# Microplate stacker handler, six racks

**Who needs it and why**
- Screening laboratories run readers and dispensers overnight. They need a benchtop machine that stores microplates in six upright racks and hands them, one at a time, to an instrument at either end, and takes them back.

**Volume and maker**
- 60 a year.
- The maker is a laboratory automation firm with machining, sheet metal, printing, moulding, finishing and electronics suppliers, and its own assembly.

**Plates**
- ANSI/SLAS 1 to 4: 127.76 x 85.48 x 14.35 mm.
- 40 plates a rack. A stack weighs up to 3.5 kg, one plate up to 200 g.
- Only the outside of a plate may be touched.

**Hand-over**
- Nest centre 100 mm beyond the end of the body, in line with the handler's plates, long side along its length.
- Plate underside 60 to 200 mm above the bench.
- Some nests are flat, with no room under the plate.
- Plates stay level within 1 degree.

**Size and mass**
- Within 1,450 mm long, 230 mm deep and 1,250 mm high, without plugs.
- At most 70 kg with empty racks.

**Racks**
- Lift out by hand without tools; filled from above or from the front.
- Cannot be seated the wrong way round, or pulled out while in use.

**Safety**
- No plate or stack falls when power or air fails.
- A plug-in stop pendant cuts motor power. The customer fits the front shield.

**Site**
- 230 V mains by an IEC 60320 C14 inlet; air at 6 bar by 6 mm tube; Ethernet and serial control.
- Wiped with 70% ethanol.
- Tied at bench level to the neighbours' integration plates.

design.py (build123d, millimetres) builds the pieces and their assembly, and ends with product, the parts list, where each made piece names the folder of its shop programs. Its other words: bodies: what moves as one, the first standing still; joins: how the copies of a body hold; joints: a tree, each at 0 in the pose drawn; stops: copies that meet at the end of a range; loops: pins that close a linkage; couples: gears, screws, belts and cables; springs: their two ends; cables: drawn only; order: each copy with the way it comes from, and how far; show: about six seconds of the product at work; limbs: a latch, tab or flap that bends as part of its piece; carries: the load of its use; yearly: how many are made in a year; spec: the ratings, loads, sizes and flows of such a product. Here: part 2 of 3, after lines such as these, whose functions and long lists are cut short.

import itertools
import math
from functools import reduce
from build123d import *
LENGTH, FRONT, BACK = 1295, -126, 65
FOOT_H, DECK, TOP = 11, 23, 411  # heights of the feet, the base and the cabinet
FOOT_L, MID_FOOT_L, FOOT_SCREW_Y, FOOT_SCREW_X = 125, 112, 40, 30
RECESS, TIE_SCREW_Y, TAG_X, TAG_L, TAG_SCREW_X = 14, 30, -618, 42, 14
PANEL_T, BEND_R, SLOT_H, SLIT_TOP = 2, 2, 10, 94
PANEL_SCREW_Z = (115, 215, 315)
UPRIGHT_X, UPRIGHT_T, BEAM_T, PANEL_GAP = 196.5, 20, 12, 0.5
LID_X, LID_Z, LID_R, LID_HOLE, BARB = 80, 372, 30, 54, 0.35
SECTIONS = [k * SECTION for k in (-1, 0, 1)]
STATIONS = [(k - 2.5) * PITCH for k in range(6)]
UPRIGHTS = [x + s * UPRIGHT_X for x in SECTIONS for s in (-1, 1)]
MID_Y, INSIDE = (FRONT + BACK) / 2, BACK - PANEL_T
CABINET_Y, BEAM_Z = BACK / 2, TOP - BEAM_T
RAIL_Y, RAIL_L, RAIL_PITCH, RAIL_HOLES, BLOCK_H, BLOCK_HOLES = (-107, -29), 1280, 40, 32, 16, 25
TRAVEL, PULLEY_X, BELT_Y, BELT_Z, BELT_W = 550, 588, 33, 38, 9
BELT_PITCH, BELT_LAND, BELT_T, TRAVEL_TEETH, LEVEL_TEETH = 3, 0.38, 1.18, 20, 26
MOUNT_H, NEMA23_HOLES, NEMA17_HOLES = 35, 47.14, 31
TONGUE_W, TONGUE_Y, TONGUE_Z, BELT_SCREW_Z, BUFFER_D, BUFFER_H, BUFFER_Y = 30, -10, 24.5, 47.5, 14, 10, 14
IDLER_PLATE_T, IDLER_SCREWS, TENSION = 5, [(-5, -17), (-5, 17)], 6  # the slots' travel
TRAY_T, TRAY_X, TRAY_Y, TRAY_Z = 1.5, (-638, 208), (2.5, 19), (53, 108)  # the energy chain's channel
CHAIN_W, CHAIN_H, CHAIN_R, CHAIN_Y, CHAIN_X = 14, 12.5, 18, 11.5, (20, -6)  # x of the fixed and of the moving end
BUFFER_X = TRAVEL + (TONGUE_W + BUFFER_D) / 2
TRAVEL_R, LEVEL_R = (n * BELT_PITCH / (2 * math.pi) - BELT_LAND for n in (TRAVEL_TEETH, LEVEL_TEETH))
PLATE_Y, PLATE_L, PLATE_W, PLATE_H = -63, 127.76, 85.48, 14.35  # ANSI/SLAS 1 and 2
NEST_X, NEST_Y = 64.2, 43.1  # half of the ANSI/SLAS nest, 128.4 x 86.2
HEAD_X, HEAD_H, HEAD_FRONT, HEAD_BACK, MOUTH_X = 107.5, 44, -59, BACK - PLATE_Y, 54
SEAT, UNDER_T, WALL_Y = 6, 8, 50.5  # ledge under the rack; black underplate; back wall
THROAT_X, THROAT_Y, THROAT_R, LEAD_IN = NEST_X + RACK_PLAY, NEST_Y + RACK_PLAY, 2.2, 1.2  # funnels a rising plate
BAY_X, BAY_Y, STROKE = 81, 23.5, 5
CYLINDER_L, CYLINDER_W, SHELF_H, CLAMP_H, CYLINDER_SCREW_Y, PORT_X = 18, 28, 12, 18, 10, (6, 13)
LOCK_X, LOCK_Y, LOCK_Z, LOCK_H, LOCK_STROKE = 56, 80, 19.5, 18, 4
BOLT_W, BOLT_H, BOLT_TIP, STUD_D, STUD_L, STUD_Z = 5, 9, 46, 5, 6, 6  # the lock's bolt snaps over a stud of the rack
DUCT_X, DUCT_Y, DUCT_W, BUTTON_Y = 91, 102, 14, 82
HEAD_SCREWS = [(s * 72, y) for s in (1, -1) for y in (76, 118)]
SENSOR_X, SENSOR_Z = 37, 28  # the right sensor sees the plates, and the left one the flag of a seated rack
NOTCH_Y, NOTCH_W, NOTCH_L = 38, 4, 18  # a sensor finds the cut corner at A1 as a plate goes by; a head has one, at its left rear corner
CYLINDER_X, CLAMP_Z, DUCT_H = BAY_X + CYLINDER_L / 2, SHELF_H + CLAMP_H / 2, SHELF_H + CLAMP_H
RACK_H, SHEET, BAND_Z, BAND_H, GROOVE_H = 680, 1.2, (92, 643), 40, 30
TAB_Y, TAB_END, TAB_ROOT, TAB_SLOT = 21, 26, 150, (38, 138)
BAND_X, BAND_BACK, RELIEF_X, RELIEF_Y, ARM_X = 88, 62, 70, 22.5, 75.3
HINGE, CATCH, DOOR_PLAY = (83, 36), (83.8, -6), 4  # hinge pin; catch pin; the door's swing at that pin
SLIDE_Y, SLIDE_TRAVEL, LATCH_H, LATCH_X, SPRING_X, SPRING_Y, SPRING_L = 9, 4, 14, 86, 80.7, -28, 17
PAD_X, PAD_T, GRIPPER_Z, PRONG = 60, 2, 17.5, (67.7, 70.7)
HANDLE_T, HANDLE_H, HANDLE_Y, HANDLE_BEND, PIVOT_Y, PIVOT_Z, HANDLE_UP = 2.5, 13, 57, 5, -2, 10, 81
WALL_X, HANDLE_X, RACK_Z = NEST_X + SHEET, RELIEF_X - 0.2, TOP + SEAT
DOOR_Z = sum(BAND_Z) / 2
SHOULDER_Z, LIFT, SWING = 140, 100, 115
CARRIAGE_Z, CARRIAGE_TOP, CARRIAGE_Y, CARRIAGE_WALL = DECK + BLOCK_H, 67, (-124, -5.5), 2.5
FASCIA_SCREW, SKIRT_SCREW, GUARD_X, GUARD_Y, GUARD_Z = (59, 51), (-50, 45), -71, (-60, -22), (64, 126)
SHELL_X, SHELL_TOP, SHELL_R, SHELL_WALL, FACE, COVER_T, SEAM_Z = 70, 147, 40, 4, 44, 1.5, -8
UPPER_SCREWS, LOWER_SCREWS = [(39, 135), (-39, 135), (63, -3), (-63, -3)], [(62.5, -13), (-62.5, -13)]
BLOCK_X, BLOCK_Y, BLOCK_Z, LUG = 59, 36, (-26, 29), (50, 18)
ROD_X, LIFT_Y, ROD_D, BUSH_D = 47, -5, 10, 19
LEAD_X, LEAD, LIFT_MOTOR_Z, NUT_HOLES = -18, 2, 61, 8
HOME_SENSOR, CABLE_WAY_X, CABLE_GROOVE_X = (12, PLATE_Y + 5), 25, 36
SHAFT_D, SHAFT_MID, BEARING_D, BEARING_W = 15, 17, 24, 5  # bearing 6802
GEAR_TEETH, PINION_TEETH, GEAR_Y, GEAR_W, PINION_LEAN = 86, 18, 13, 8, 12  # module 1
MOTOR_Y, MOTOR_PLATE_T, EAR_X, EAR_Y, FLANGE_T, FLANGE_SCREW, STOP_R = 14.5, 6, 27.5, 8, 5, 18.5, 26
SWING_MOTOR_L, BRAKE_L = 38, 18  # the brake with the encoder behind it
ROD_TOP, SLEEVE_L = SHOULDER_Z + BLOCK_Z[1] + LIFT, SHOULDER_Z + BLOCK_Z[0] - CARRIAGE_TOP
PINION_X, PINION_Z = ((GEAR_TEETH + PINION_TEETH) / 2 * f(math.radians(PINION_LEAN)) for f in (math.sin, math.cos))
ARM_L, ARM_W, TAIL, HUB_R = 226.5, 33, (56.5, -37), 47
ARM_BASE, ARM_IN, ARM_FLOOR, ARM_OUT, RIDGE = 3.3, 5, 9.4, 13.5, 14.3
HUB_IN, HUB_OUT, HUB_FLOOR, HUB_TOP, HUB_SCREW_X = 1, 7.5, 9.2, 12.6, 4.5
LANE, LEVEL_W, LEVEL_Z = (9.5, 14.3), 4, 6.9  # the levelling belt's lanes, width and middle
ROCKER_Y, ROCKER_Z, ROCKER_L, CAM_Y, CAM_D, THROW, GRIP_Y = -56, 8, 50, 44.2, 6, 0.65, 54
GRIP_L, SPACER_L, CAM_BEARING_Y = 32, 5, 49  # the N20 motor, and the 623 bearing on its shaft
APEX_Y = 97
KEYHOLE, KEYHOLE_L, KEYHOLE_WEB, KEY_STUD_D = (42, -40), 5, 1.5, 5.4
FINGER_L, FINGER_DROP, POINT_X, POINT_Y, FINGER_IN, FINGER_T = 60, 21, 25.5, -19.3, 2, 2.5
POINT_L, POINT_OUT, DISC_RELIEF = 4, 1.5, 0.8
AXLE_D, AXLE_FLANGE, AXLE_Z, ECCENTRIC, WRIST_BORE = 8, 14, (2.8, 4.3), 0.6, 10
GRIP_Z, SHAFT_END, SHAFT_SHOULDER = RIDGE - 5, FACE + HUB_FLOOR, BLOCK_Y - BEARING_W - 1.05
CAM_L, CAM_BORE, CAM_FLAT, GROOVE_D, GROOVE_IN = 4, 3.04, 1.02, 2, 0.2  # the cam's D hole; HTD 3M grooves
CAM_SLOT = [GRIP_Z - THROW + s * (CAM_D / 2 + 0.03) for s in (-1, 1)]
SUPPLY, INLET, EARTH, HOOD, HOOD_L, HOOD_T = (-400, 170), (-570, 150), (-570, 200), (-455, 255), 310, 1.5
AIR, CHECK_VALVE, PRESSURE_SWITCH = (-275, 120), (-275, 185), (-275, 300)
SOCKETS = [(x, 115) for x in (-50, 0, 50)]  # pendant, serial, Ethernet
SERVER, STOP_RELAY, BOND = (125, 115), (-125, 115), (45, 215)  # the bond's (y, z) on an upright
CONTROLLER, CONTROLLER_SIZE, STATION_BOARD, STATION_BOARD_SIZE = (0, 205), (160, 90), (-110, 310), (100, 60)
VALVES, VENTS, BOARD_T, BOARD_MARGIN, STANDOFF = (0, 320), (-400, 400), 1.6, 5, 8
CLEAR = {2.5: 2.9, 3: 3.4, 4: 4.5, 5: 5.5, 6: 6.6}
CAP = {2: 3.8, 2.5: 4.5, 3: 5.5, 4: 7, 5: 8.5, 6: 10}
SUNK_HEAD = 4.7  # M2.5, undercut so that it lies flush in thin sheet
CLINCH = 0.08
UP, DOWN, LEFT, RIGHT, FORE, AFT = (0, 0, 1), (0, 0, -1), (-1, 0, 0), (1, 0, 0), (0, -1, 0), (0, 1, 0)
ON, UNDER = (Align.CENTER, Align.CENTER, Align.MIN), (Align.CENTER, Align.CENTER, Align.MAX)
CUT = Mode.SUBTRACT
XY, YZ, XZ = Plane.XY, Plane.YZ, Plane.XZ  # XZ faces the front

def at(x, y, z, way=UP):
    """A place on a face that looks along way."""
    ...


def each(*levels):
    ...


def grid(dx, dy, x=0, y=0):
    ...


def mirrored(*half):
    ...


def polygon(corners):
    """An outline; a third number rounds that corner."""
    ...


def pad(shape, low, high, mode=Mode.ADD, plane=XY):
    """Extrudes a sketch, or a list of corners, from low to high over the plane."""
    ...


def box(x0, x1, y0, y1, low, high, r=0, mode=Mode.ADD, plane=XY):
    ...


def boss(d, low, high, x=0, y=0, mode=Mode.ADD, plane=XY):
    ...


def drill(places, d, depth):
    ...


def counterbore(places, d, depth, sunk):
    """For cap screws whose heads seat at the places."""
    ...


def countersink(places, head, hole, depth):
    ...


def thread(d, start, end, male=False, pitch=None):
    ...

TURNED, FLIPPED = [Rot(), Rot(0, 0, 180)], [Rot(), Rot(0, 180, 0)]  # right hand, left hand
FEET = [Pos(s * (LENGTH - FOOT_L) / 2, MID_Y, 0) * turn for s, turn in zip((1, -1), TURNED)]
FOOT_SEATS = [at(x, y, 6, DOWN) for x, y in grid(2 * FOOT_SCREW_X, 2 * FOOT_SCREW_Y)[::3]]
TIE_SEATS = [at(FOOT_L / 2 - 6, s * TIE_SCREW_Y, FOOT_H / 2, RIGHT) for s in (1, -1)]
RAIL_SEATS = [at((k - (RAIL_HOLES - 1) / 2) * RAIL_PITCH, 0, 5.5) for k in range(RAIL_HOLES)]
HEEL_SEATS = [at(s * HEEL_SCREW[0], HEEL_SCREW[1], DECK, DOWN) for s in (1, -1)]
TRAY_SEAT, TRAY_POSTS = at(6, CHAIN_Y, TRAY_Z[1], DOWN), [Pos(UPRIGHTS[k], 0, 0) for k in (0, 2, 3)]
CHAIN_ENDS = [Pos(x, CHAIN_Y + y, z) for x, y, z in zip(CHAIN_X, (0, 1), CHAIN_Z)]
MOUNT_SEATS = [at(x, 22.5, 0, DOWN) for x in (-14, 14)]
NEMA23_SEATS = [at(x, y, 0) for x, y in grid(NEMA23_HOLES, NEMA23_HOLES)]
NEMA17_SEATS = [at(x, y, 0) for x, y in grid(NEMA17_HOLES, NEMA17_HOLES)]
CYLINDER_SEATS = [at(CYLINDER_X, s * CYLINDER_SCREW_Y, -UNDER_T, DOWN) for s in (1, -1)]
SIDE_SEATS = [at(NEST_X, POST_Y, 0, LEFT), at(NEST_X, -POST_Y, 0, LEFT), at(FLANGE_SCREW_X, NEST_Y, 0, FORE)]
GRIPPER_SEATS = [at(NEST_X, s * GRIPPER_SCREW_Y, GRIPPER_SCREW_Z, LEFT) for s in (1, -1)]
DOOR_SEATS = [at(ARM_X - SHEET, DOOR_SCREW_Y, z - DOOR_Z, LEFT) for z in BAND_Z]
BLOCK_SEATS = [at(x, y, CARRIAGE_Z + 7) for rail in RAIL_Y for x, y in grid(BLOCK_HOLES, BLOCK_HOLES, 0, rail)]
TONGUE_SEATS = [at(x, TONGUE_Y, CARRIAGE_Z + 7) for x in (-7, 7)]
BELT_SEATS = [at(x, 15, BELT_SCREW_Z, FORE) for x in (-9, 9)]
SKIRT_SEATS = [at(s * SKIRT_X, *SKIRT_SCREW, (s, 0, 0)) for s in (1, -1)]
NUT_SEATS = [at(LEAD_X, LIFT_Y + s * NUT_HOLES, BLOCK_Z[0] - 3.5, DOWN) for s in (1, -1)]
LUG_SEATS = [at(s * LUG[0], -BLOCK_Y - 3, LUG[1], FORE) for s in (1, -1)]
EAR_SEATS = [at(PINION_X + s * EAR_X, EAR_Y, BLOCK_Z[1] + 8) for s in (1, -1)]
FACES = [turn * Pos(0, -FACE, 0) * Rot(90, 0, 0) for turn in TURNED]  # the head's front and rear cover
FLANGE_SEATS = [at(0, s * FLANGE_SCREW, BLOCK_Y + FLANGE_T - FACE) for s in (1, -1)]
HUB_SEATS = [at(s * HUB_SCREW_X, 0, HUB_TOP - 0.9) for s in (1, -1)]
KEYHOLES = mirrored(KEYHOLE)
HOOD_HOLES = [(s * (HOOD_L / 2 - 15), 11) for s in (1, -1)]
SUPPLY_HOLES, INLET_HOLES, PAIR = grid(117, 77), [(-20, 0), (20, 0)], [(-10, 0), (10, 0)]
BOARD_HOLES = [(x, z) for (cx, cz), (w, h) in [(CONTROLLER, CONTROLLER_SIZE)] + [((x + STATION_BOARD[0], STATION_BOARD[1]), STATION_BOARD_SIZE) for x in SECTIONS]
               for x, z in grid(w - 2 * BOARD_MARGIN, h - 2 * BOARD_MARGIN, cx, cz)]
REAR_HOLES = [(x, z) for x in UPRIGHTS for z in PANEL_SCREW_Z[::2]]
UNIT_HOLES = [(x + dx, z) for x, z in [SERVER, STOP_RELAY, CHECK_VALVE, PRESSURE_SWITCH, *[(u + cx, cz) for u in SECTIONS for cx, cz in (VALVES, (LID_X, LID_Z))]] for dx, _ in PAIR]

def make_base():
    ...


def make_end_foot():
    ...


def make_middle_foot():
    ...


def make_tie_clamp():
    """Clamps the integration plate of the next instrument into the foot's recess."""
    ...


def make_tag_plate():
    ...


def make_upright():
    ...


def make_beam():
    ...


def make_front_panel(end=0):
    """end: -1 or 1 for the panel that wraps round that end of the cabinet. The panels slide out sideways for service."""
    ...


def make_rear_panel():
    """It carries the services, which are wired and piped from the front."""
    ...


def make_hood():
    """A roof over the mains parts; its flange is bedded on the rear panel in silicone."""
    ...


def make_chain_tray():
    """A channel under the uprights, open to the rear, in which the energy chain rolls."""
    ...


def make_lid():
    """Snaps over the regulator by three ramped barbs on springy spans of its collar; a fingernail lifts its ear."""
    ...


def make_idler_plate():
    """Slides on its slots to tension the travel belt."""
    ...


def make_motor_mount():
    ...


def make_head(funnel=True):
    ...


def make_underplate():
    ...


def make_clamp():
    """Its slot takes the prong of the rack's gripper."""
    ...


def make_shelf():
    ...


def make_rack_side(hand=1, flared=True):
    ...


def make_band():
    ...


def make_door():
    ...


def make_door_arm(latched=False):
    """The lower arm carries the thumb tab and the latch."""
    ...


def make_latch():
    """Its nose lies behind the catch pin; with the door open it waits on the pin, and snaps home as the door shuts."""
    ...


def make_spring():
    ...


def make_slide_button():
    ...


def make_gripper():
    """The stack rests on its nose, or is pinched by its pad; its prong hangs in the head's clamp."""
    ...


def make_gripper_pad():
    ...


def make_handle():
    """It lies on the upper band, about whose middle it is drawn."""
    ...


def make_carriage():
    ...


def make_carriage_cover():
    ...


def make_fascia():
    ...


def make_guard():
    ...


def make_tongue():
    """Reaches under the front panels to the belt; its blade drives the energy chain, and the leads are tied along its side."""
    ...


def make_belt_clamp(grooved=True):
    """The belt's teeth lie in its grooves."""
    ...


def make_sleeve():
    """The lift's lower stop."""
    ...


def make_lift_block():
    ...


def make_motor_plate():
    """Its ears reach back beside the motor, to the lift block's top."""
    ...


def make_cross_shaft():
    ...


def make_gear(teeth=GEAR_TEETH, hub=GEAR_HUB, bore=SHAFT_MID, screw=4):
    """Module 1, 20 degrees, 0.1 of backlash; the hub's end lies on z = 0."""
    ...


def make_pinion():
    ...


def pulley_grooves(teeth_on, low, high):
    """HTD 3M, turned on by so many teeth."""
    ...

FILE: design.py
def make_shoulder_pulley():
    """It doesn't turn; its flange holds the bearing in, and its sector stops the swing."""
    low = BLOCK_Y - FACE
    open_ = math.radians(180 - SWING) - math.asin(2 / STOP_R)
    with BuildSketch() as flange:
        Circle(STOP_R + 3)
        add(polygon(mirrored((0, 0), (60 * math.sin(open_), 60 * math.cos(open_)), (0, 60))), mode=Mode.INTERSECT)
        Circle(FLANGE_SCREW + 4.5)
        fillet(flange.vertices().filter_by(lambda v: v.Y > 1 and math.hypot(v.X, v.Y) < FLANGE_SCREW + 5), 2.2)
    with BuildPart() as pulley:
        pad(flange.sketch, low, low + FLANGE_T)
        boss(2 * LEVEL_R, low, LEVEL_Z + LEVEL_W / 2 + 0.1)
        boss(BEARING_D - 0.1, low - 0.9, low)
        boss(21, low - 0.9, low, mode=CUT)
        boss(SHAFT_D + 1, low, HUB_FLOOR, mode=CUT)
        pulley_grooves(0, LEVEL_Z - LEVEL_W / 2 - 1, HUB_FLOOR)
        drill(FLANGE_SEATS, 4, FLANGE_T)  # their play sets the finger level
    return pulley.part


def shell_outline(inset=0):
    with BuildSketch() as face:
        x = SHELL_X - inset
        add(polygon(mirrored((x, 3), (x, SHELL_TOP - inset, SHELL_R - inset))))
        with Locations((0, 3)):
            Circle(x)
    return face.sketch


def make_shell():
    inner = FACE - COVER_T
    with BuildSketch() as lugs:
        for x, z in UPPER_SCREWS + LOWER_SCREWS:
            with Locations(Pos(x, z) * Rot(0, 0, 90 if z > SHELL_R else 180 * (x < 0)) * Pos(6.5, 0)):
                SlotOverall(20, 7)
        add(shell_outline(2), mode=Mode.INTERSECT)
    with BuildPart() as shell:
        pad(shell_outline(), -FACE, FACE, plane=XZ)
        fillet(shell.faces().filter_by(Axis.Y).edges(), 1.6)
        pad(shell_outline(SHELL_WALL), -FACE, FACE, CUT, XZ)
        for low in (inner - 9, -inner):
            pad(lugs.sketch, low, low + 9, plane=XZ)
        for s in (1, -1):
            pad(shell_outline(2), min(s * inner, s * FACE), max(s * inner, s * FACE), CUT, XZ)
            box(s * (LUG[0] - 5), s * (SHELL_X - 2), LUG[1] - 8, LUG[1] + 8, BLOCK_Y, BLOCK_Y + 3, plane=XZ)
        drill(LUG_SEATS, CLEAR[3], 3)
        drill(each(FACES, [at(x, z, -COVER_T) for x, z in UPPER_SCREWS + LOWER_SCREWS]), 2, 8)
        box(-ROD_X - 9, ROD_X + 9, LIFT_Y - 16, FACE + 10, -SHELL_X, BLOCK_Z[0], 8, CUT)  # it slides on past the rods
    return shell.part


def make_head_cover(upper=True):
    with BuildPart() as cover:
        pad(shell_outline(2.3), -COVER_T, 0)
        box(-SHELL_X, SHELL_X, *((-SHELL_TOP, SEAM_Z + 0.2) if upper else (SEAM_Z - 0.2, SHELL_TOP)), -COVER_T, 0, mode=CUT)
        boss(2 * STOP_R + 16, -COVER_T, 0, mode=CUT)
        countersink([at(x, z, 0) for x, z in (UPPER_SCREWS if upper else LOWER_SCREWS)], SUNK_HEAD, 2.7, COVER_T)
    return cover.part


# Arm

def hub_key(play=0):
    """The raised part of the hub, which lies in the arm's window."""
    return mirrored((12 + play, ROCKER_Y - 4.6 - 4 * play, 3.2), (12 + play, -22 - play, 3.2), (20 + play, -22 - play, 3.2), (20 + play, 22 + play, 3.2),
                    (LANE[0] - 0.5 + play, 22 + play, 3.2), (LANE[0] - 0.5 + play, CAM_Y + CAM_L + 2 * play, 2.2))


def make_hub():
    with BuildSketch() as plan:
        Circle(HUB_R)
        add(polygon(hub_key()))
        fillet(plan.vertices().filter_by(lambda v: v.Y < 0 and abs(math.hypot(v.X, v.Y) - HUB_R) < 0.01 and abs(v.X) < 13), 2.2)
    with BuildPart() as hub:
        pad(plan.sketch, HUB_IN, HUB_OUT)
        pad(hub_key(), HUB_IN, HUB_TOP)
        boss(32, HUB_IN, HUB_FLOOR, mode=CUT)
        for s in (1, -1):
            box(s * (LANE[0] - 0.5), s * (LANE[1] + 0.2), 0, HUB_R + 5, HUB_IN, HUB_FLOOR, mode=CUT)
        box(-4.8, CAM_D / 2, *CAM_SLOT, -CAM_Y - CAM_L, 1 - CAM_Y, 2.6, CUT, XZ)  # its near end stops the cam at both dead centres
        counterbore(HUB_SEATS, 3, 5, 1)
        drill([at(0, s * HUB_SCREW_X, HUB_TOP) for s in (1, -1)], 3.01, HUB_TOP - HUB_FLOOR)  # dowels centre and key it
        drill(each([Pos(0, 0, HUB_TOP + FACE - BLOCK_Y - FLANGE_T)], FLANGE_SEATS), 3.2, HUB_TOP)  # for the key that sets the finger level
        drill([at(0, -STOP_R, HUB_IN, DOWN)], 3.98, HUB_TOP - HUB_IN)  # stop pin
        drill([at(12, ROCKER_Y, ROCKER_Z, RIGHT)], 5.04, 24)
    return hub.part


def fan(corner, waist, top):
    """The tail's arc and two hollow flanks."""
    with BuildSketch() as face:
        with BuildLine():
            left = lambda p: (-p[0], p[1])
            ThreePointArc(left(corner), (0, -math.hypot(*corner)), corner)
            ThreePointArc(corner, waist, top)
            ThreePointArc(left(corner), left(waist), left(top))
            if top[0] > 10:
                Line(top, left(top))
            else:
                ThreePointArc(top, (0, top[1] + 0.8 * top[0]), left(top))
        make_face()
    return face.sketch


def make_arm():
    w, rib, room = ARM_W / 2, APEX_Y + 4.5, GRIP_L + SPACER_L + 0.2
    with BuildPart() as arm:
        pad(fan(TAIL, (30, 38), (w, 135)), ARM_BASE, ARM_OUT)
        box(-w, w, 135, ARM_L, ARM_IN, ARM_OUT)
        boss(ARM_W, ARM_IN, ARM_OUT, 0, ARM_L)
        pad(fan(TAIL, (27.5, 38), (3, 162)), ARM_OUT, RIDGE)
        box(-SHELL_X, SHELL_X, rib, ARM_L, ARM_BASE, ARM_IN, mode=CUT)
        boss(2 * HUB_R + 3, ARM_BASE, ARM_FLOOR, mode=CUT)
        boss(2 * LANE[1], ARM_BASE, ARM_FLOOR, 0, ARM_L, CUT)
        for s in (1, -1):
            box(s * LANE[0], s * LANE[1], 0, ARM_L, ARM_BASE, ARM_FLOOR, mode=CUT)
        pad(hub_key(0.15), ARM_BASE, RIDGE, CUT)
        box(-6.1, 6.1, GRIP_Y, GRIP_Y + room, RIDGE - 10, RIDGE, mode=CUT)  # the grip motor's pocket
        for x, y in grid(10.4, room - 1.8, 0, GRIP_Y + room / 2):
            boss(3.4, RIDGE - 10, RIDGE, x, y, CUT)
        box(-5.03, 5.03, HUB_R, GRIP_Y + 1, RIDGE - 10, RIDGE, mode=CUT)  # the cam's bearing lies on its floor
        box(-3, 3, GRIP_Y + 22, GRIP_Y + room - 2, ARM_BASE, RIDGE, 2.2, CUT)  # the motor's leads slide along in it
        for x, y in KEYHOLES:
            box(x - 4.5, x + 4.5, y - 4.5, y + KEYHOLE_L + 4.5, ARM_BASE, RIDGE - KEYHOLE_WEB, 4.2, CUT)
            box(x - 2.1, x + 2.1, y - 2.1, y + KEYHOLE_L + 2, ARM_BASE, RIDGE, 2.05, CUT)
            box(x - 3, x + 3, y + KEYHOLE_L - 3, y + KEYHOLE_L + 3, ARM_BASE, RIDGE, 1.6, CUT)
        drill([at(ECCENTRIC, ARM_L, ARM_OUT)], 3, ARM_OUT)
        drill([at(s * x, ARM_L + y, ARM_OUT) for s in (1, -1) for x, y in ((5.5, 0), (4, 11))], 2, ARM_OUT - ARM_FLOOR)
        drill([at(0, APEX_Y, RIDGE)], 2.5, RIDGE)
        drill([at(ROCKER_L / 2, ROCKER_Y, ROCKER_Z, LEFT)], 6, TAIL[0])
        drill([at(ROCKER_L / 2, ROCKER_Y, ROCKER_Z, RIGHT)], 4.98, ROCKER_L)
    return arm.part


def make_arm_cover():
    """Its two flush studs slide into the arm's keyholes, and the screw at its tip locks it."""
    with BuildPart() as cover:
        pad(fan((TAIL[0] - 2, TAIL[1] - 2), (26, 38), (5, APEX_Y + 1)), 0, COVER_T)
        box(-7, 7, 22, 44, 0, COVER_T, 1, CUT)
        countersink([at(0, APEX_Y, COVER_T)], SUNK_HEAD, 2.7, COVER_T)
        drill([at(x, y, COVER_T) for x, y in KEYHOLES], KEY_STUD_D, COVER_T)
    return cover.part


def make_cam():
    """Half a turn rocks the arm from open to shut; past the plate's touch the arm bends, and is the grip's spring."""
    with BuildPart() as cam:
        boss(CAM_D, 0, CAM_L)
        boss(CAM_BORE, 0, CAM_L, 0, THROW, CUT)
        box(-1.2, 1.2, THROW + CAM_FLAT, THROW + 1.6, 0, CAM_L)
    return cam.part


def make_finger():
    """Two steel points bite the plate's flange; nothing reaches under the plate, and the disc stands back from the plates above."""
    top = FINGER_IN + FINGER_T
    with BuildSketch() as plan:
        Circle(14.5)
        add(polygon(mirrored((FINGER_L / 2, -FINGER_DROP, 3.5), (FINGER_L / 2, 8 - FINGER_DROP, 3.5), (0, 13.5 - FINGER_DROP))))
        fillet(plan.vertices().filter_by(lambda v: v.Y < -1 and abs(math.hypot(v.X, v.Y) - 14.5) < 0.01), 2.2)
    with BuildPart() as finger:
        pad(plan.sketch, FINGER_IN, top)
        box(-FINGER_L, FINGER_L, 12 - FINGER_DROP, FINGER_L, FINGER_IN, FINGER_IN + DISC_RELIEF, mode=CUT)
        boss(2 * LEVEL_R, top, ARM_FLOOR - 0.3)
        pulley_grooves(ARM_L / BELT_PITCH % 1, top, ARM_FLOOR)  # level with the belt's teeth in both pulleys
        boss(WRIST_BORE, FINGER_IN, ARM_FLOOR, mode=CUT)
        boss(AXLE_FLANGE + 1, FINGER_IN, top - 0.1, mode=CUT)
        boss(AXLE_FLANGE + 1.5, ARM_FLOOR - 1.05, ARM_FLOOR, mode=CUT)  # the bush's flange
        drill([at(s * POINT_X, POINT_Y, top) for s in (1, -1)], 2, FINGER_T)
    return finger.part


def make_wrist_axle():
    """Its screw lies off centre: turned by its two holes, it tensions the levelling belt."""
    with BuildPart() as axle:
        boss(AXLE_FLANGE, *AXLE_Z)
        boss(AXLE_D - 0.03, AXLE_Z[1], ARM_FLOOR)
        countersink([at(ECCENTRIC, 0, AXLE_Z[0], DOWN)], 6.72, 3.2, ARM_FLOOR)
        drill([at(0, s * 5.3, AXLE_Z[0], DOWN) for s in (1, -1)], 1.6, AXLE_Z[1] - AXLE_Z[0])
    return axle.part


# Bought parts

def make_screw(d, length, head="cap"):
    """cap: ISO 4762; button: ISO 7380; sunk: ISO 10642, or undercut at M2.5; set: ISO 4026."""
    r = d / 2
    sunk = SUNK_HEAD / 2 if d < 3 else 1.12 * d
    rim = {"cap": [(r, 0), (CAP[d] / 2, 0), (CAP[d] / 2, d)], "button": [(r, 0), (0.95 * d, 0), (0.95 * d, 0.12 * d), (0.75 * d, 0.36 * d), (0.4 * d, 0.55 * d)],
           "sunk": [(r, r - sunk), (sunk, 0)], "set": [(r, 0)]}[head]
    with BuildPart() as screw:
        with BuildSketch(XZ):
            Polygon((0, -length), (r, -length), *rim, (0, rim[-1][1]), align=None)
        revolve()
        with BuildSketch(XY.offset(rim[-1][1])):
            RegularPolygon(0.33 * d, 6)
        extrude(amount=-0.4 * d, mode=CUT)
    return screw.part


def make_point():
    """ISO 4027 M2; the socket's end lies on z = 0."""
    with BuildPart() as point_:
        add(make_screw(2, POINT_L - 0.9, "set"))
        with Locations(at(0, 0, 0.9 - POINT_L, DOWN)):
            Cone(1, 0.1, 0.9, align=ON)
    return point_.part


def make_round(*steps, bore=0):
    """Steps of (diameter, from, to) along z."""
    with BuildPart() as part:
        for step in steps:
            boss(*step)
        if bore:
            boss(bore, min(s[1] for s in steps), max(s[2] for s in steps), mode=CUT)
    return part.part


def make_nut(d, flats, h):
    with BuildPart() as nut:
        with BuildSketch():
            RegularPolygon(flats / 2, 6, major_radius=False)
            Circle(d / 2, mode=CUT)
        extrude(amount=h)
    return nut.part


def rail_section(play=0):
    w, n = 7.5 + play, 6.3 + play
    return mirrored((w, 0), (w, 4.5), (n, 5.8), (n, 6.8), (w, 8), (w, 10 + play))


def make_rail():
    with BuildPart() as rail:
        pad(rail_section(), -RAIL_L / 2, RAIL_L / 2, plane=YZ)
        drill(RAIL_SEATS, 3.5, 5.5)
        drill(each(RAIL_SEATS, [Pos(0, 0, 4.5)]), 6, 4.5)
    return rail.part


def make_rail_block():
    with BuildPart() as block:
        box(-29.4, 29.4, -16, 16, 4, BLOCK_H)
        pad(rail_section(0.1), -30, 30, CUT, YZ)
        drill([at(x, y, BLOCK_H) for x, y in grid(BLOCK_HOLES, BLOCK_HOLES)], 3, 4)
    return block.part


def make_stepper(size, length, shaft, behind=0):
    """NEMA 17 or 23; the flange lies on z = 0, and brake and encoder stand behind."""
    s, register = (21.15, 22) if size == 17 else (28.2, 38.1)
    with BuildPart() as motor:
        pad(mirrored((s - 4, -s), (s, 4 - s), (s, s - 4), (s - 4, s)), -length, 0)
        boss(register, 0, 1.6)
        boss(39, -length - behind, -length / 2)
        boss(shaft + 0.1, -10, 2, mode=CUT)
        if size == 17:
            drill(NEMA17_SEATS, 3, 4.5)
        else:
            drill(NEMA23_SEATS, 5.1, 5)
            for x, y in grid(2 * s - 4, 2 * s - 4):
                box(x - 7.5, x + 7.5, y - 7.5, y + 7.5, -length, -5, mode=CUT)
    return motor.part


def make_d_shaft(d, low, high, flat):
    with BuildPart() as shaft:
        boss(d, low, high)
        box(-d, d, d / 2 - 0.5, d, high - flat, high, mode=CUT)
    return shaft.part


def make_travel_pulley(bore, hub):
    # The belt's middle lies on z = 0
    with BuildPart() as pulley:
        add(make_round((2 * TRAVEL_R, -5.2, 5.2), (23, -6.4, -5.2), (23, 5.2, 6.4), (14, 6, 6.4 + hub), bore=bore))
        if hub > 1:
            drill([at(0, -7, 10, FORE)], 3, 7)
    return pulley.part


def make_belt(r, span, width):
    with BuildPart() as belt:
        with BuildSketch():
            SlotCenterToCenter(span, 2 * (r + BELT_T))
            SlotCenterToCenter(span, 2 * r, mode=CUT)
        extrude(amount=width / 2, both=True)
    return belt.part


def make_guide_rod():
    with BuildPart() as rod:
        boss(ROD_D, CARRIAGE_Z, ROD_TOP)
        drill([at(0, 0, ROD_TOP)], 5, 12)
    return rod.part


def make_lead_nut():
    with BuildPart() as nut:
        add(make_round((22, -3.5, 0), (10.2, 0, 11.5), bore=8))
        drill([at(0, s * NUT_HOLES, 0) for s in (1, -1)], 3.5, 3.5)
    return nut.part


def make_grip_motor():
    """N20; its front lies on z = 0."""
    with BuildPart() as motor:
        box(-6, 6, -5, 5, -GRIP_L, 0)
        boss(4, 0, 0.8)
        boss(3.05, -6, 1, mode=CUT)
    return motor.part


def make_cylinder(h, rod):
    """Free-mount air cylinder with hose barbs; its rod comes out of x = 0 toward -x."""
    with BuildPart() as body:
        box(0, CYLINDER_L, -CYLINDER_W / 2, CYLINDER_W / 2, -h / 2, h / 2, 4.4)
        boss(rod + 0.06, 0, CYLINDER_L - 3, mode=CUT, plane=YZ)
        drill([at(CYLINDER_L / 2, s * CYLINDER_SCREW_Y, h / 2) for s in (1, -1)], CLEAR[4], h)
        for x in PORT_X:
            boss(2.5, -CYLINDER_W / 2 - 5, 1 - CYLINDER_W / 2, x, 0, plane=XZ)
    return body.part


def make_lock():
    with BuildPart() as body:
        box(-8, 8, -14, 14, -LOCK_H / 2, LOCK_H / 2, 4.4)
        box(-BOLT_W / 2 - 0.05, BOLT_W / 2 + 0.05, -14, LOCK_STROKE, -BOLT_H / 2 - 0.05, BOLT_H / 2 + 0.05, mode=CUT)
        drill([at(0, 0, LOCK_H / 2)], 3, LOCK_H / 2 - BOLT_H / 2)
    return body.part


def make_bolt():
    """The lock's bolt; the stud of a rack that is lowered pushes it back by its ramp."""
    tip, h = BOLT_TIP - LOCK_Y, BOLT_H / 2
    with BuildPart() as bolt:
        pad([(tip, -h), (0, -h), (0, h), (tip + LOCK_STROKE, h), (tip, 0.5 - h)], -BOLT_W / 2, BOLT_W / 2, plane=YZ)
    return bolt.part


def make_notch_sensor():
    """It looks along +x from x = 0."""
    with BuildPart() as sensor:
        box(-NOTCH_L, 0, -NOTCH_W / 2, NOTCH_W / 2, 0, NOTCH_W)
    return sensor.part


def make_chain_end():
    """The end link of the energy chain; the leads are tied to its comb."""
    with BuildPart() as link:
        box(-CHAIN_W / 2, CHAIN_W / 2, 0, CHAIN_H, -9, 9, BEND_R, plane=YZ)
        box(-9, 9, 1.5 - CHAIN_W / 2, CHAIN_W / 2 - 1.5, 3.5, CHAIN_H, mode=CUT)
        boss(3, 0, 3.5, mode=CUT)
    return link.part


def make_button():
    with BuildPart() as body:
        add(make_round((14, 0, 1.5), (12, -14, 0), (10, -22, -14)))
        boss(9.1, -5, 1.5, mode=CUT)
    return body.part


def make_supply():
    with BuildPart() as supply:
        box(-79.5, 79.5, -48.5, 48.5, 0, 30)
        box(-79.5, -62.5, -48.5, 48.5, 16, 30, mode=CUT)  # the terminals' step
        drill([at(x, y, 0, DOWN) for x, y in SUPPLY_HOLES], 3, 3)
    return supply.part


def make_inlet():
    """IEC 60320 C14, with fuse drawer and rocker; its flange seats on z = 0."""
    with BuildPart() as inlet:
        box(-25, 25, -25.75, 25.75, 0, 3, 8)
        box(-13.5, 13.5, -23.5, 23.5, -24, 0, 2)
        pad(mirrored((12.2, -21.7), (12.2, -10), (7.5, -5.3)), -13, 3, CUT)
        for x, y in ((-7, -15.5), (7, -15.5), (0, -11.5)):
            box(x - 1, x + 1, y - 2, y + 2, -13, 0)
        box(-11, 11, -3, 4, 3, 4)
        box(-10, 10, 7, 21, 3, 6.5, 1)
        countersink([at(x, y, 3) for x, y in INLET_HOLES], 6.72, CLEAR[3], 3)
    return inlet.part


def make_wall_unit(w, h, depth, spindle=0):
    """An air unit, the network server or the stop relay, screwed on from behind."""
    with BuildPart() as unit:
        box(-w / 2, w / 2, -h / 2, h / 2, 0, depth, 2)
        drill([at(x, y, 0, DOWN) for x, y in PAIR], 3, 6)
        if spindle:
            boss(spindle + 0.1, depth - 10, depth, mode=CUT)
    return unit.part


def make_board(size):
    with BuildPart() as board:
        box(-size[0] / 2, size[0] / 2, -size[1] / 2, size[1] / 2, 0, BOARD_T)
        drill([at(x, y, BOARD_T) for x, y in grid(size[0] - 2 * BOARD_MARGIN, size[1] - 2 * BOARD_MARGIN)], 3.2, BOARD_T)
    return board.part


def make_microplate():
    """ANSI/SLAS 1 to 4, 96 wells."""
    with BuildPart() as plate:
        box(-PLATE_L / 2, PLATE_L / 2, -PLATE_W / 2, PLATE_W / 2, 0, 2.41, 3.2)
        box(-62, 62, -41, 41, 2.41, PLATE_H, 2)
        box(-60, 60, -39.5, 39.5, 0, 2, mode=CUT)
        with Locations((0, 0, PLATE_H)), GridLocations(9, 9, 12, 8):
            Cylinder(3.4, 10.9, align=UNDER, mode=CUT)
    return plate.part


# Places
HOME = [Pos()]
PANELS, WALL = [at(x, PANEL_T, 0, FORE) for x in SECTIONS], [at(0, INSIDE, 0, FORE)]
POSTS, RAILS = [Pos(x, 0, 0) for x in UPRIGHTS], [Pos(0, y, DECK) for y in RAIL_Y]
TAG, MOUNT, IDLER = [at(TAG_X, FRONT, (FOOT_H + DECK) / 2, FORE)], [Pos(PULLEY_X, BELT_Y, DECK)], [Pos(-PULLEY_X, BELT_Y, DECK)]
TRAVEL_MOTOR, REGULATORS = each(MOUNT, [at(0, 0, MOUNT_H, DOWN)]), each(WALL, [Pos(x + LID_X, LID_Z) for x in SECTIONS])
HEADS, RACKS = ([Pos(x, PLATE_Y, z) for x in STATIONS] for z in (TOP, RACK_Z))
LOCKS = each(HEADS, [Pos(s * LOCK_X, LOCK_Y, LOCK_Z) for s in (1, -1)])
BUTTONS = each(HEADS, [Pos(-DUCT_X, BUTTON_Y, HEAD_H)])
LOWER, UPPER = (each(RACKS, [Pos(0, 0, z)]) for z in BAND_Z)
BANDS = each(RACKS, [Pos(0, 0, z) for z in BAND_Z])
SLIDES = each(LOWER, FLIPPED, [at(BAND_X + 0.1, SLIDE_Y, 0, RIGHT)])
LIFT_MOTOR, RODS = [Pos(LEAD_X, PLATE_Y + LIFT_Y, LIFT_MOTOR_Z)], [Pos(s * ROD_X, PLATE_Y + LIFT_Y) for s in (1, -1)]
FASCIA = [at(0, CARRIAGE_Y[0], 0, FORE)]
SHOULDER = [Pos(0, PLATE_Y, SHOULDER_Z)]
CROSS, ARMS = each(SHOULDER, [at(0, 0, 0, AFT)]), each(SHOULDER, FACES)
SWING_MOTOR = each(SHOULDER, [at(PINION_X, MOTOR_Y, PINION_Z, AFT) * Rot(0, 0, 180)])
PINION = each(SHOULDER, [at(PINION_X, MOTOR_Y, PINION_Z, AFT) * Rot(0, 0, (180 + PINION_LEAN * (GEAR_TEETH + PINION_TEETH)) / PINION_TEETH)])
PINION_END = GEAR_Y + 3 * GEAR_W - MOTOR_Y  # its hub points away from the motor
GRIP_MOTORS, WRISTS = each(ARMS, [at(0, GRIP_Y, GRIP_Z, FORE)]), each(ARMS, [Pos(0, ARM_L)])
BUFFERS, HOOD_PLACE = [Pos(s * BUFFER_X, BUFFER_Y, DECK) for s in (1, -1)], each(WALL, [Pos(*HOOD)])
PLATE_STATION = 3


def put(piece, *levels):
    return [place * piece for place in each(*levels)]


def up(z):
    return [Pos(0, 0, z)]


def behind(spots):
    return each(WALL, [at(x, z, -PANEL_T, DOWN) for x, z in spots])


if __name__ == "__main__":
    assembly = Compound(children=[
        *put(make_base(), up(FOOT_H)),  # Base
        *put(make_end_foot(), FEET),  # End foot
        *put(make_middle_foot(), [Pos(0, MID_Y)]),  # Middle foot
        *put(make_screw(5, 16), [*FEET, Pos(0, MID_Y)], FOOT_SEATS),  # Foot screw
        *put(make_tie_clamp(), FEET, [at(FOOT_L / 2 - 6, 0, FOOT_H / 2, RIGHT)]),  # Tie clamp
        *put(make_screw(4, 16), FEET, TIE_SEATS),  # Tie screw
        *put(make_tag_plate(), TAG),  # Tag plate
        *put(make_screw(3, 6, "button"), TAG, [Pos(s * TAG_SCREW_X, 0, SHEET) for s in (1, -1)]),  # Tag screw
        *put(make_rail(), RAILS),  # Rail
        *put(make_rail_block(), RAILS),  # Rail block
        *put(make_screw(3, 12), RAILS, RAIL_SEATS),  # Rail screw
        *put(make_upright(), POSTS),  # Upright
        *put(make_screw(5, 20), POSTS, HEEL_SEATS, up(6)),  # Heel screw
        *put(make_chain_tray(), HOME),  # Chain tray
        *put(make_screw(3, 8, "button"), TRAY_POSTS, [TRAY_SEAT], up(TRAY_T)),  # Tray screw
        *put(make_chain_end(), CHAIN_ENDS),  # Chain end
        *put(make_screw(3, 6, "button"), [end * at(0, 0, -t, DOWN) for end, t in zip(CHAIN_ENDS, (TRAY_T, 3))]),  # Chain screw
        *put(make_beam(), up(BEAM_Z)),  # Beam
        *put(make_screw(6, 16), POSTS, [Pos(0, CABINET_Y, TOP - 6.5)]),  # Beam screw
        *put(make_front_panel(-1), PANELS[:1]),  # Left panel
        *put(make_front_panel(), PANELS[1:2]),  # Middle panel
        *put(make_front_panel(1), PANELS[2:]),  # Right panel
        *put(make_screw(4, 8, "button"), PANELS, [Pos(s * UPRIGHT_X, z, PANEL_T) for s in (1, -1) for z in PANEL_SCREW_Z]),  # Panel screw
        *put(make_lid(), PANELS, [Pos(LID_X, LID_Z, PANEL_T)]),  # Lid
        *put(make_rear_panel(), WALL),  # Rear panel
        *put(make_screw(4, 8, "button"), behind(REAR_HOLES)),  # Rear screw
        *put(make_supply(), WALL, [Pos(*SUPPLY)]),  # Power supply
        *put(make_screw(3, 4, "button"), behind([(SUPPLY[0] + x, SUPPLY[1] + z) for x, z in SUPPLY_HOLES])),  # Supply screw
        *put(make_inlet(), behind([INLET])),  # Mains inlet
        *put(make_screw(3, 8, "sunk"), behind([INLET]), [Pos(x, y, 3) for x, y in INLET_HOLES]),  # Inlet screw
        *put(make_round((4, 0, 16)), WALL, [Pos(*EARTH, -PANEL_T)]),  # Earth stud
        *put(make_round((8, 0, 0.5), bore=4.3), [*each(WALL, [Pos(*EARTH, z) for z in (0, 3.7)]), POSTS[0] * at(UPRIGHT_T / 2, *BOND, RIGHT)]),  # Lock washer
        *put(make_nut(3, 5.5, 2.4), WALL, [Pos(INLET[0] + x, INLET[1]) for x, _ in INLET_HOLES]),  # Inlet nut
        *put(make_nut(4, 7, 3.2), WALL, [Pos(*EARTH, z) for z in (0.5, 4.2)]),  # Earth nut
        *put(make_screw(4, 8, "button"), POSTS[:1], [at(UPRIGHT_T / 2 + 0.5, *BOND, RIGHT)]),  # Bond screw
        *put(make_hood(), HOOD_PLACE),  # Hood
        *put(make_screw(3, 8, "button"), behind([(HOOD[0] + x, HOOD[1] + z) for x, z in HOOD_HOLES])),  # Hood screw
        *put(make_nut(3, 5.5, 2.4), HOOD_PLACE, [Pos(x, y, HOOD_T) for x, y in HOOD_HOLES]),  # Hood nut
        *put(make_wall_unit(60, 40, 22), WALL, [Pos(*SERVER)]),  # Network server
        *put(make_wall_unit(60, 40, 22), WALL, [Pos(*STOP_RELAY)]),  # Stop relay
        *put(make_round((16, -14, 0), (19, 0, 3), (14, 3, 13), bore=8), behind(SOCKETS[:1])),  # Pendant socket
        *put(make_round((16, -14, 0), (19, 0, 3), (14, 3, 13), bore=8), behind(SOCKETS[1:2])),  # Serial socket
        *put(make_round((16, -14, 0), (19, 0, 3), (14, 3, 13), bore=8), behind(SOCKETS[2:])),  # Network socket
        *put(make_round((16, -14, 0), (19, 0, 3), (12, 3, 13), bore=6), behind([AIR])),  # Air inlet
        *put(make_nut(16, 24, 8), WALL, [Pos(*spot) for spot in (*SOCKETS, AIR)]),  # Socket nut
        *put(make_wall_unit(28, 40, 18), WALL, [Pos(*CHECK_VALVE)]),  # Check valve
        *put(make_wall_unit(30, 30, 25), WALL, [Pos(*PRESSURE_SWITCH)]),  # Pressure switch
        *put(make_wall_unit(90, 40, 35), WALL, [Pos(x + VALVES[0], VALVES[1]) for x in SECTIONS]),  # Valve island
        *put(make_wall_unit(30, 30, 35, 6), REGULATORS),  # Regulator
        *put(make_round((6, 25, 36), (22, 35.2, 60)), REGULATORS),  # Regulator knob
        *put(make_screw(3, 6, "button"), behind(UNIT_HOLES)),  # Unit screw
        *put(make_round((4.2, 0, STANDOFF), bore=3), WALL, [Pos(x, z, -PANEL_T) for x, z in BOARD_HOLES]),  # Standoff
        *put(make_board(CONTROLLER_SIZE), WALL, [Pos(*CONTROLLER, STANDOFF - PANEL_T)]),  # Controller
        *put(make_board(STATION_BOARD_SIZE), WALL, [Pos(x + STATION_BOARD[0], STATION_BOARD[1], STANDOFF - PANEL_T) for x in SECTIONS]),  # Station board
        *put(make_screw(3, 6), WALL, [Pos(x, z, STANDOFF - PANEL_T + BOARD_T) for x, z in BOARD_HOLES]),  # Board screw
        *put(make_motor_mount(), MOUNT),  # Motor mount
        *put(make_screw(5, 16), MOUNT, up(-6), MOUNT_SEATS),  # Mount screw
        *put(make_stepper(23, 56, 6.35, 24), TRAVEL_MOTOR),  # Travel motor
        *put(make_d_shaft(6.35, -10, 21, 15), TRAVEL_MOTOR),  # Travel shaft
        *put(make_screw(4, 12), MOUNT, up(MOUNT_H + 5), NEMA23_SEATS),  # Travel motor screw
        *put(make_travel_pulley(6.37, 7), MOUNT, up(BELT_Z - DECK)),  # Travel pulley
        *put(make_screw(3, 4, "set"), MOUNT, [at(0, -6.675, BELT_Z - DECK + 10, FORE)]),  # Pulley set screw
        *put(make_idler_plate(), IDLER),  # Idler plate
        *put(make_screw(4, 12), IDLER, [Pos(x, y, IDLER_PLATE_T) for x, y in IDLER_SCREWS]),  # Idler screw
        *put(make_round((5, -4.8, 0), (10, 0, 3.5), (6, 3.5, 16.5), (10, 16.5, 19)), IDLER, up(IDLER_PLATE_T)),  # Idler stud
        *put(make_travel_pulley(6.05, 0), IDLER, up(BELT_Z - DECK)),  # Idler
        *put(make_belt(TRAVEL_R, 2 * PULLEY_X, BELT_W), [Pos(0, BELT_Y, BELT_Z)]),  # Travel belt
        *put(make_round((BUFFER_D, 0, BUFFER_H), bore=6), BUFFERS),  # Buffer
        *put(make_screw(6, 20), BUFFERS, up(BUFFER_H)),  # Buffer screw
        *put(make_head(), HEADS),  # Head
        *put(make_screw(5, 20), HEADS, [at(x, y, -BEAM_T, DOWN) for x, y in HEAD_SCREWS]),  # Head screw
        *put(make_underplate(), HEADS, up(-UNDER_T / 2), FLIPPED),  # Underplate
        *put(make_screw(4, 45), HEADS, TURNED, CYLINDER_SEATS),  # Cylinder screw
        *put(make_cylinder(CLAMP_H, 5), HEADS, up(CLAMP_Z), FLIPPED, [Pos(BAY_X, 0)]),  # Clamp cylinder
        *put(make_round((4, -4.5, 0), (5, 0, CYLINDER_L - 3)), HEADS, TURNED, [at(BAY_X - STROKE, 0, CLAMP_Z, RIGHT)]),  # Clamp rod
        *put(make_clamp(), HEADS, TURNED),  # Clamp
        *put(make_cylinder(SHELF_H, 4), HEADS, up(SHELF_H / 2), FLIPPED, [Pos(BAY_X, 0)]),  # Shelf cylinder
        *put(make_round((3, -6, 0), (4, 0, CYLINDER_L - 2.5)), HEADS, TURNED, [at(BAY_X - 0.5, 0, SHELF_H / 2, RIGHT)]),  # Shelf rod
        *put(make_shelf(), HEADS, TURNED),  # Shelf
        *put(make_lock(), LOCKS),  # Lock
        *put(make_bolt(), LOCKS),  # Lock pin
        *put(make_screw(3, 16), LOCKS, up(HEAD_H - 3.5 - LOCK_Z)),  # Lock screw
        *put(make_notch_sensor(), HEADS, [Pos(-THROAT_X - LEAD_IN, NOTCH_Y)]),  # Notch sensor
        *put(make_round((8, -30, 0), (9.5, 0, 1.5)), HEADS, [at(s * SENSOR_X, WALL_Y, SENSOR_Z, FORE) for s in (1, -1)]),  # Sensor
        *put(make_button(), BUTTONS),  # Release switch
        *put(make_round((9, -3, 4)), BUTTONS),  # Release button
        *put(make_rack_side(), RACKS),  # Right side
        *put(make_rack_side(-1), RACKS),  # Left side
        *put(make_round((STUD_D + CLINCH, 0, SHEET), (STUD_D, SHEET, STUD_L)), RACKS, [at(s * LOCK_X, NEST_Y, STUD_Z, AFT) for s in (1, -1)]),  # Lock stud
        *put(make_band(), BANDS),  # Band
        *put(make_screw(2.5, 6, "sunk"), BANDS, FLIPPED, SIDE_SEATS),  # Side screw
        *put(make_gripper(), RACKS, TURNED),  # Gripper

        *put(make_gripper_pad(), RACKS, TURNED, [at(PAD_X, 0, 0, RIGHT)]),  # Gripper pad
        *put(make_screw(2.5, 6, "sunk"), RACKS, TURNED, GRIPPER_SEATS),  # Gripper screw
        *put(make_round((4, 0, BAND_H)), BANDS, FLIPPED, [Pos(*HINGE, -BAND_H / 2)]),  # Hinge pin
        *put(make_round((4, 0, BAND_H)), BANDS, FLIPPED, [Pos(*CATCH, -BAND_H / 2)]),  # Catch pin
        *put(make_door(), RACKS, up(DOOR_Z), FLIPPED),  # Door
        *put(make_door_arm(True), LOWER, FLIPPED),  # Lower arm
        *put(make_door_arm(), UPPER, FLIPPED),  # Upper arm
        *put(make_screw(3, 6, "button"), RACKS, up(DOOR_Z), FLIPPED, DOOR_SEATS),  # Door screw
        *put(make_latch(), LOWER, FLIPPED),  # Latch
        *put(make_spring(), LOWER, FLIPPED, [at(SPRING_X, SPRING_Y, 0, AFT)]),  # Latch spring
        *put(make_slide_button(), SLIDES),  # Slide button
        *put(make_screw(2.5, 10, "sunk"), SLIDES, up(2.5)),  # Slide screw
        *put(make_handle(), UPPER),  # Handle
        *put(make_round((3, -4, 0), (4, 0, 3), (7, 3, 5.3)), UPPER, [at(s * RELIEF_X, PIVOT_Y, PIVOT_Z, (-s, 0, 0)) for s in (1, -1)]),  # Handle pivot
        *put(make_microplate(), [RACKS[PLATE_STATION]], up(TAB_END)),  # Microplate
        *put(make_carriage(), HOME),  # Carriage
        *put(make_screw(3, 10), BLOCK_SEATS),  # Block screw
        *put(make_tongue(), HOME),  # Tongue
        *put(make_screw(3, 14), TONGUE_SEATS),  # Tongue screw
        *put(make_belt_clamp(), HOME),  # Belt clamp
        *put(make_screw(3, 14), BELT_SEATS),  # Belt screw
        *put(make_carriage_cover(), HOME),  # Carriage cover
        *put(make_screw(3, 8, "button"), SKIRT_SEATS),  # Cover screw
        *put(make_fascia(), FASCIA),  # Fascia
        *put(make_screw(3, 8, "button"), FASCIA, [Pos(s * FASCIA_SCREW[0], FASCIA_SCREW[1], PANEL_T) for s in (1, -1)]),  # Fascia screw
        *put(make_guard(), [at(GUARD_X, 0, 0, RIGHT)]),  # Guard
        *put(make_stepper(17, 34, 8), LIFT_MOTOR),  # Lift motor
        *put(make_round((8, -10, 170)), LIFT_MOTOR),  # Lead screw
        *put(make_screw(3, 10), LIFT_MOTOR, up(CARRIAGE_TOP - LIFT_MOTOR_Z), NEMA17_SEATS),  # Lift motor screw
        *put(make_round((8, -60, 0)), [Pos(*HOME_SENSOR, SHOULDER_Z + BLOCK_Z[0] - 1)]),  # Home sensor
        *put(make_nut(8, 13, 4), [Pos(*HOME_SENSOR, CARRIAGE_TOP)]),  # Sensor nut
        *put(make_guide_rod(), RODS),  # Guide rod
        *put(make_sleeve(), RODS, up(CARRIAGE_TOP)),  # Sleeve
        *put(make_round((15, 0, 1.2), bore=5.3), RODS, up(ROD_TOP)),  # Stop washer
        *put(make_screw(5, 10, "button"), RODS, up(ROD_TOP + 1.2)),  # Stop screw
        *put(make_lift_block(), SHOULDER),  # Lift block
        *put(make_round((BUSH_D, *BLOCK_Z), bore=ROD_D + 0.02), RODS, up(SHOULDER_Z)),  # Ball bush
        *put(make_lead_nut(), SHOULDER, [Pos(LEAD_X, LIFT_Y, BLOCK_Z[0])]),  # Lead nut
        *put(make_screw(3, 10), SHOULDER, NUT_SEATS),  # Nut screw
        *put(make_round((BEARING_D, 0, BEARING_W), bore=SHAFT_D), ARMS, up(BLOCK_Y - FACE - BEARING_W - 1)),  # Bearing
        *put(make_cross_shaft(), CROSS),  # Cross shaft
        *put(make_gear(), CROSS, up(GEAR_Y)),  # Gear
        *put(make_screw(4, 6, "set"), CROSS, [at(0, SHAFT_MID / 2 + 5, GEAR_Y + GEAR_W / 2, AFT)]),  # Gear set screw
        *put(make_motor_plate(), SWING_MOTOR),  # Motor plate
        *put(make_screw(3, 14), SHOULDER, EAR_SEATS),  # Plate screw
        *put(make_stepper(17, SWING_MOTOR_L, 5, BRAKE_L), SWING_MOTOR),  # Swing motor
        *put(make_screw(3, 6), SWING_MOTOR, up(MOTOR_PLATE_T - 3.2), NEMA17_SEATS),  # Swing motor screw
        *put(make_d_shaft(5, -10, 24, 15), PINION),  # Swing shaft
        *put(make_pinion(), PINION, up(PINION_END), FLIPPED[1:]),  # Pinion
        *put(make_screw(3, 4, "set"), PINION, [at(0, 6, PINION_END - GEAR_W / 2, AFT)]),  # Pinion set screw
        *put(make_shell(), SHOULDER),  # Shell
        *put(make_screw(3, 10), SHOULDER, LUG_SEATS),  # Shell screw
        *put(make_head_cover(), ARMS),  # Upper cover
        *put(make_head_cover(False), ARMS),  # Lower cover
        *put(make_screw(2.5, 8, "sunk"), ARMS, [Pos(*spot) for spot in UPPER_SCREWS + LOWER_SCREWS]),  # Face screw
        *put(make_shoulder_pulley(), ARMS),  # Shoulder pulley
        *put(make_screw(3, 10), ARMS, FLANGE_SEATS),  # Flange screw
        *put(make_hub(), ARMS),  # Hub
        *put(make_screw(3, 10, "button"), ARMS, HUB_SEATS),  # Hub screw
        *put(make_round((3, 0, 10)), ARMS, [Pos(0, s * HUB_SCREW_X, HUB_FLOOR - 7) for s in (1, -1)]),  # Hub dowel
        *put(make_round((4, 0, 16)), ARMS, [Pos(0, -STOP_R, -6)]),  # Stop pin
        *put(make_round((5, 0, ROCKER_L)), ARMS, [at(-ROCKER_L / 2, ROCKER_Y, ROCKER_Z, RIGHT)]),  # Rocker pin
        *put(make_arm(), ARMS),  # Arm
        *put(make_arm_cover(), ARMS, up(RIDGE)),  # Arm cover
        *put(make_screw(2.5, 6, "sunk"), ARMS, [Pos(0, APEX_Y, RIDGE + COVER_T)]),  # Arm screw
        *put(make_round((KEY_STUD_D + CLINCH, 0, COVER_T), (4, -KEYHOLE_WEB - 0.05, 0), (5.3, -KEYHOLE_WEB - 1, -KEYHOLE_WEB - 0.05)), ARMS, [Pos(x, y, RIDGE) for x, y in KEYHOLES]),  # Cover stud
        *put(make_grip_motor(), GRIP_MOTORS),  # Grip motor
        *put(make_d_shaft(3, -6, 10, 9), GRIP_MOTORS),  # Grip shaft
        *put(make_cam(), GRIP_MOTORS, [Pos(0, -THROW, GRIP_Y - CAM_Y - CAM_L)]),  # Cam
        *put(make_round((10, 0, 4), bore=3), GRIP_MOTORS, up(GRIP_Y - CAM_BEARING_Y - 4)),  # Cam bearing
        *put(make_round((10, -GRIP_L - SPACER_L, -GRIP_L), bore=5.3), GRIP_MOTORS),  # Motor spacer
        *put(make_belt(LEVEL_R, ARM_L, LEVEL_W), ARMS, [Pos(0, ARM_L / 2, LEVEL_Z) * Rot(0, 0, 90)]),  # Levelling belt
        *put(make_finger(), WRISTS),  # Finger
        *put(make_round((WRIST_BORE, 0, 5), (AXLE_FLANGE + 1, 4, 5), bore=AXLE_D + 0.02), WRISTS, up(ARM_FLOOR - 5.05)),  # Wrist bush
        *put(make_wrist_axle(), WRISTS),  # Wrist axle
        *put(make_screw(3, 10, "sunk"), WRISTS, [at(ECCENTRIC, 0, AXLE_Z[0], DOWN)]),  # Wrist screw
        *put(make_point(), WRISTS, [Pos(s * POINT_X, POINT_Y, FINGER_IN + POINT_L - POINT_OUT) for s in (1, -1)]),  # Finger point
    ])


def made(name, material, finish, **more):
    return {name: {"folder": name.lower().replace(" ", "_"), "material": material, "finish": finish, **more}}


def bought(name, material, finish, grams, *threads, **more):
    return {"bought": name, "material": material, "finish": finish, "grams": grams, "threads": list(threads), **more}


def male(d, length, pitch=None):
    return thread(d, (0, 0, 0), (0, 0, -length), True, pitch)


def holes(d, spots, z0, z1):
    return [thread(d, (x, y, z0), (x, y, z1)) for x, y in spots]


def sunk_screw(length, pitch=0.45, kind="undercut flat-head screw"):
    return bought(f"{kind} M2.5 x {length}, head {SUNK_HEAD} x 1.1", STAINLESS, "stainless steel", 0.3, thread(2.5, (0, 0, -1.1), (0, 0, -length), True, pitch))


def copies(k, names):
    """The copies of the k-th unit; "Band 2" stands for two in each unit."""
    found = []
    for name in names.split(", "):
        stem, _, last = name.rpartition(" ")
        stem, n = (stem, int(last)) if last.isdigit() else (name, 1)
        found += [f"{stem}-{k * n + i + 1}" for i in range(n)]
    return found


def fit(names, way=UP, travel=60, k=0, **more):
    return {"put": copies(k, names), "from": list(way), "travel": travel, **more}


def group(name, steps, way=UP, travel=60, **more):
    return [{"group": name, "steps": steps}, {"put": ["@" + name], "from": list(way), "travel": travel, **more}]


def point(place, *local):
    return [round(v, 3) for v in (place * Pos(*local) if local else place).position]


def joint(name, kind, on, place, axis, span=None, **more):
    return {"name": name, "type": kind, "on": on, "moves": name, "at": point(place), "axis": list(axis), **({"range": list(span)} if span else {}), **more}


def stop(name, value, first, second):
    return {"joint": name, "at": value, "between": [first, second]}


ALUMINIUM, ALU_SHEET, STAINLESS = "aluminium 6061-T6", "aluminium 5052-H32", "stainless steel 304"
GREY, SILVER, PALE, SLATE, POLISHED = "#8f9094 anodised aluminium", "#b4b4b4 anodised aluminium", "#c9cbd0 paint", "#7d7e86 paint", "polished stainless steel"
SIDES, ACROSS = (RIGHT, LEFT), (FORE, AFT)

pieces = {}
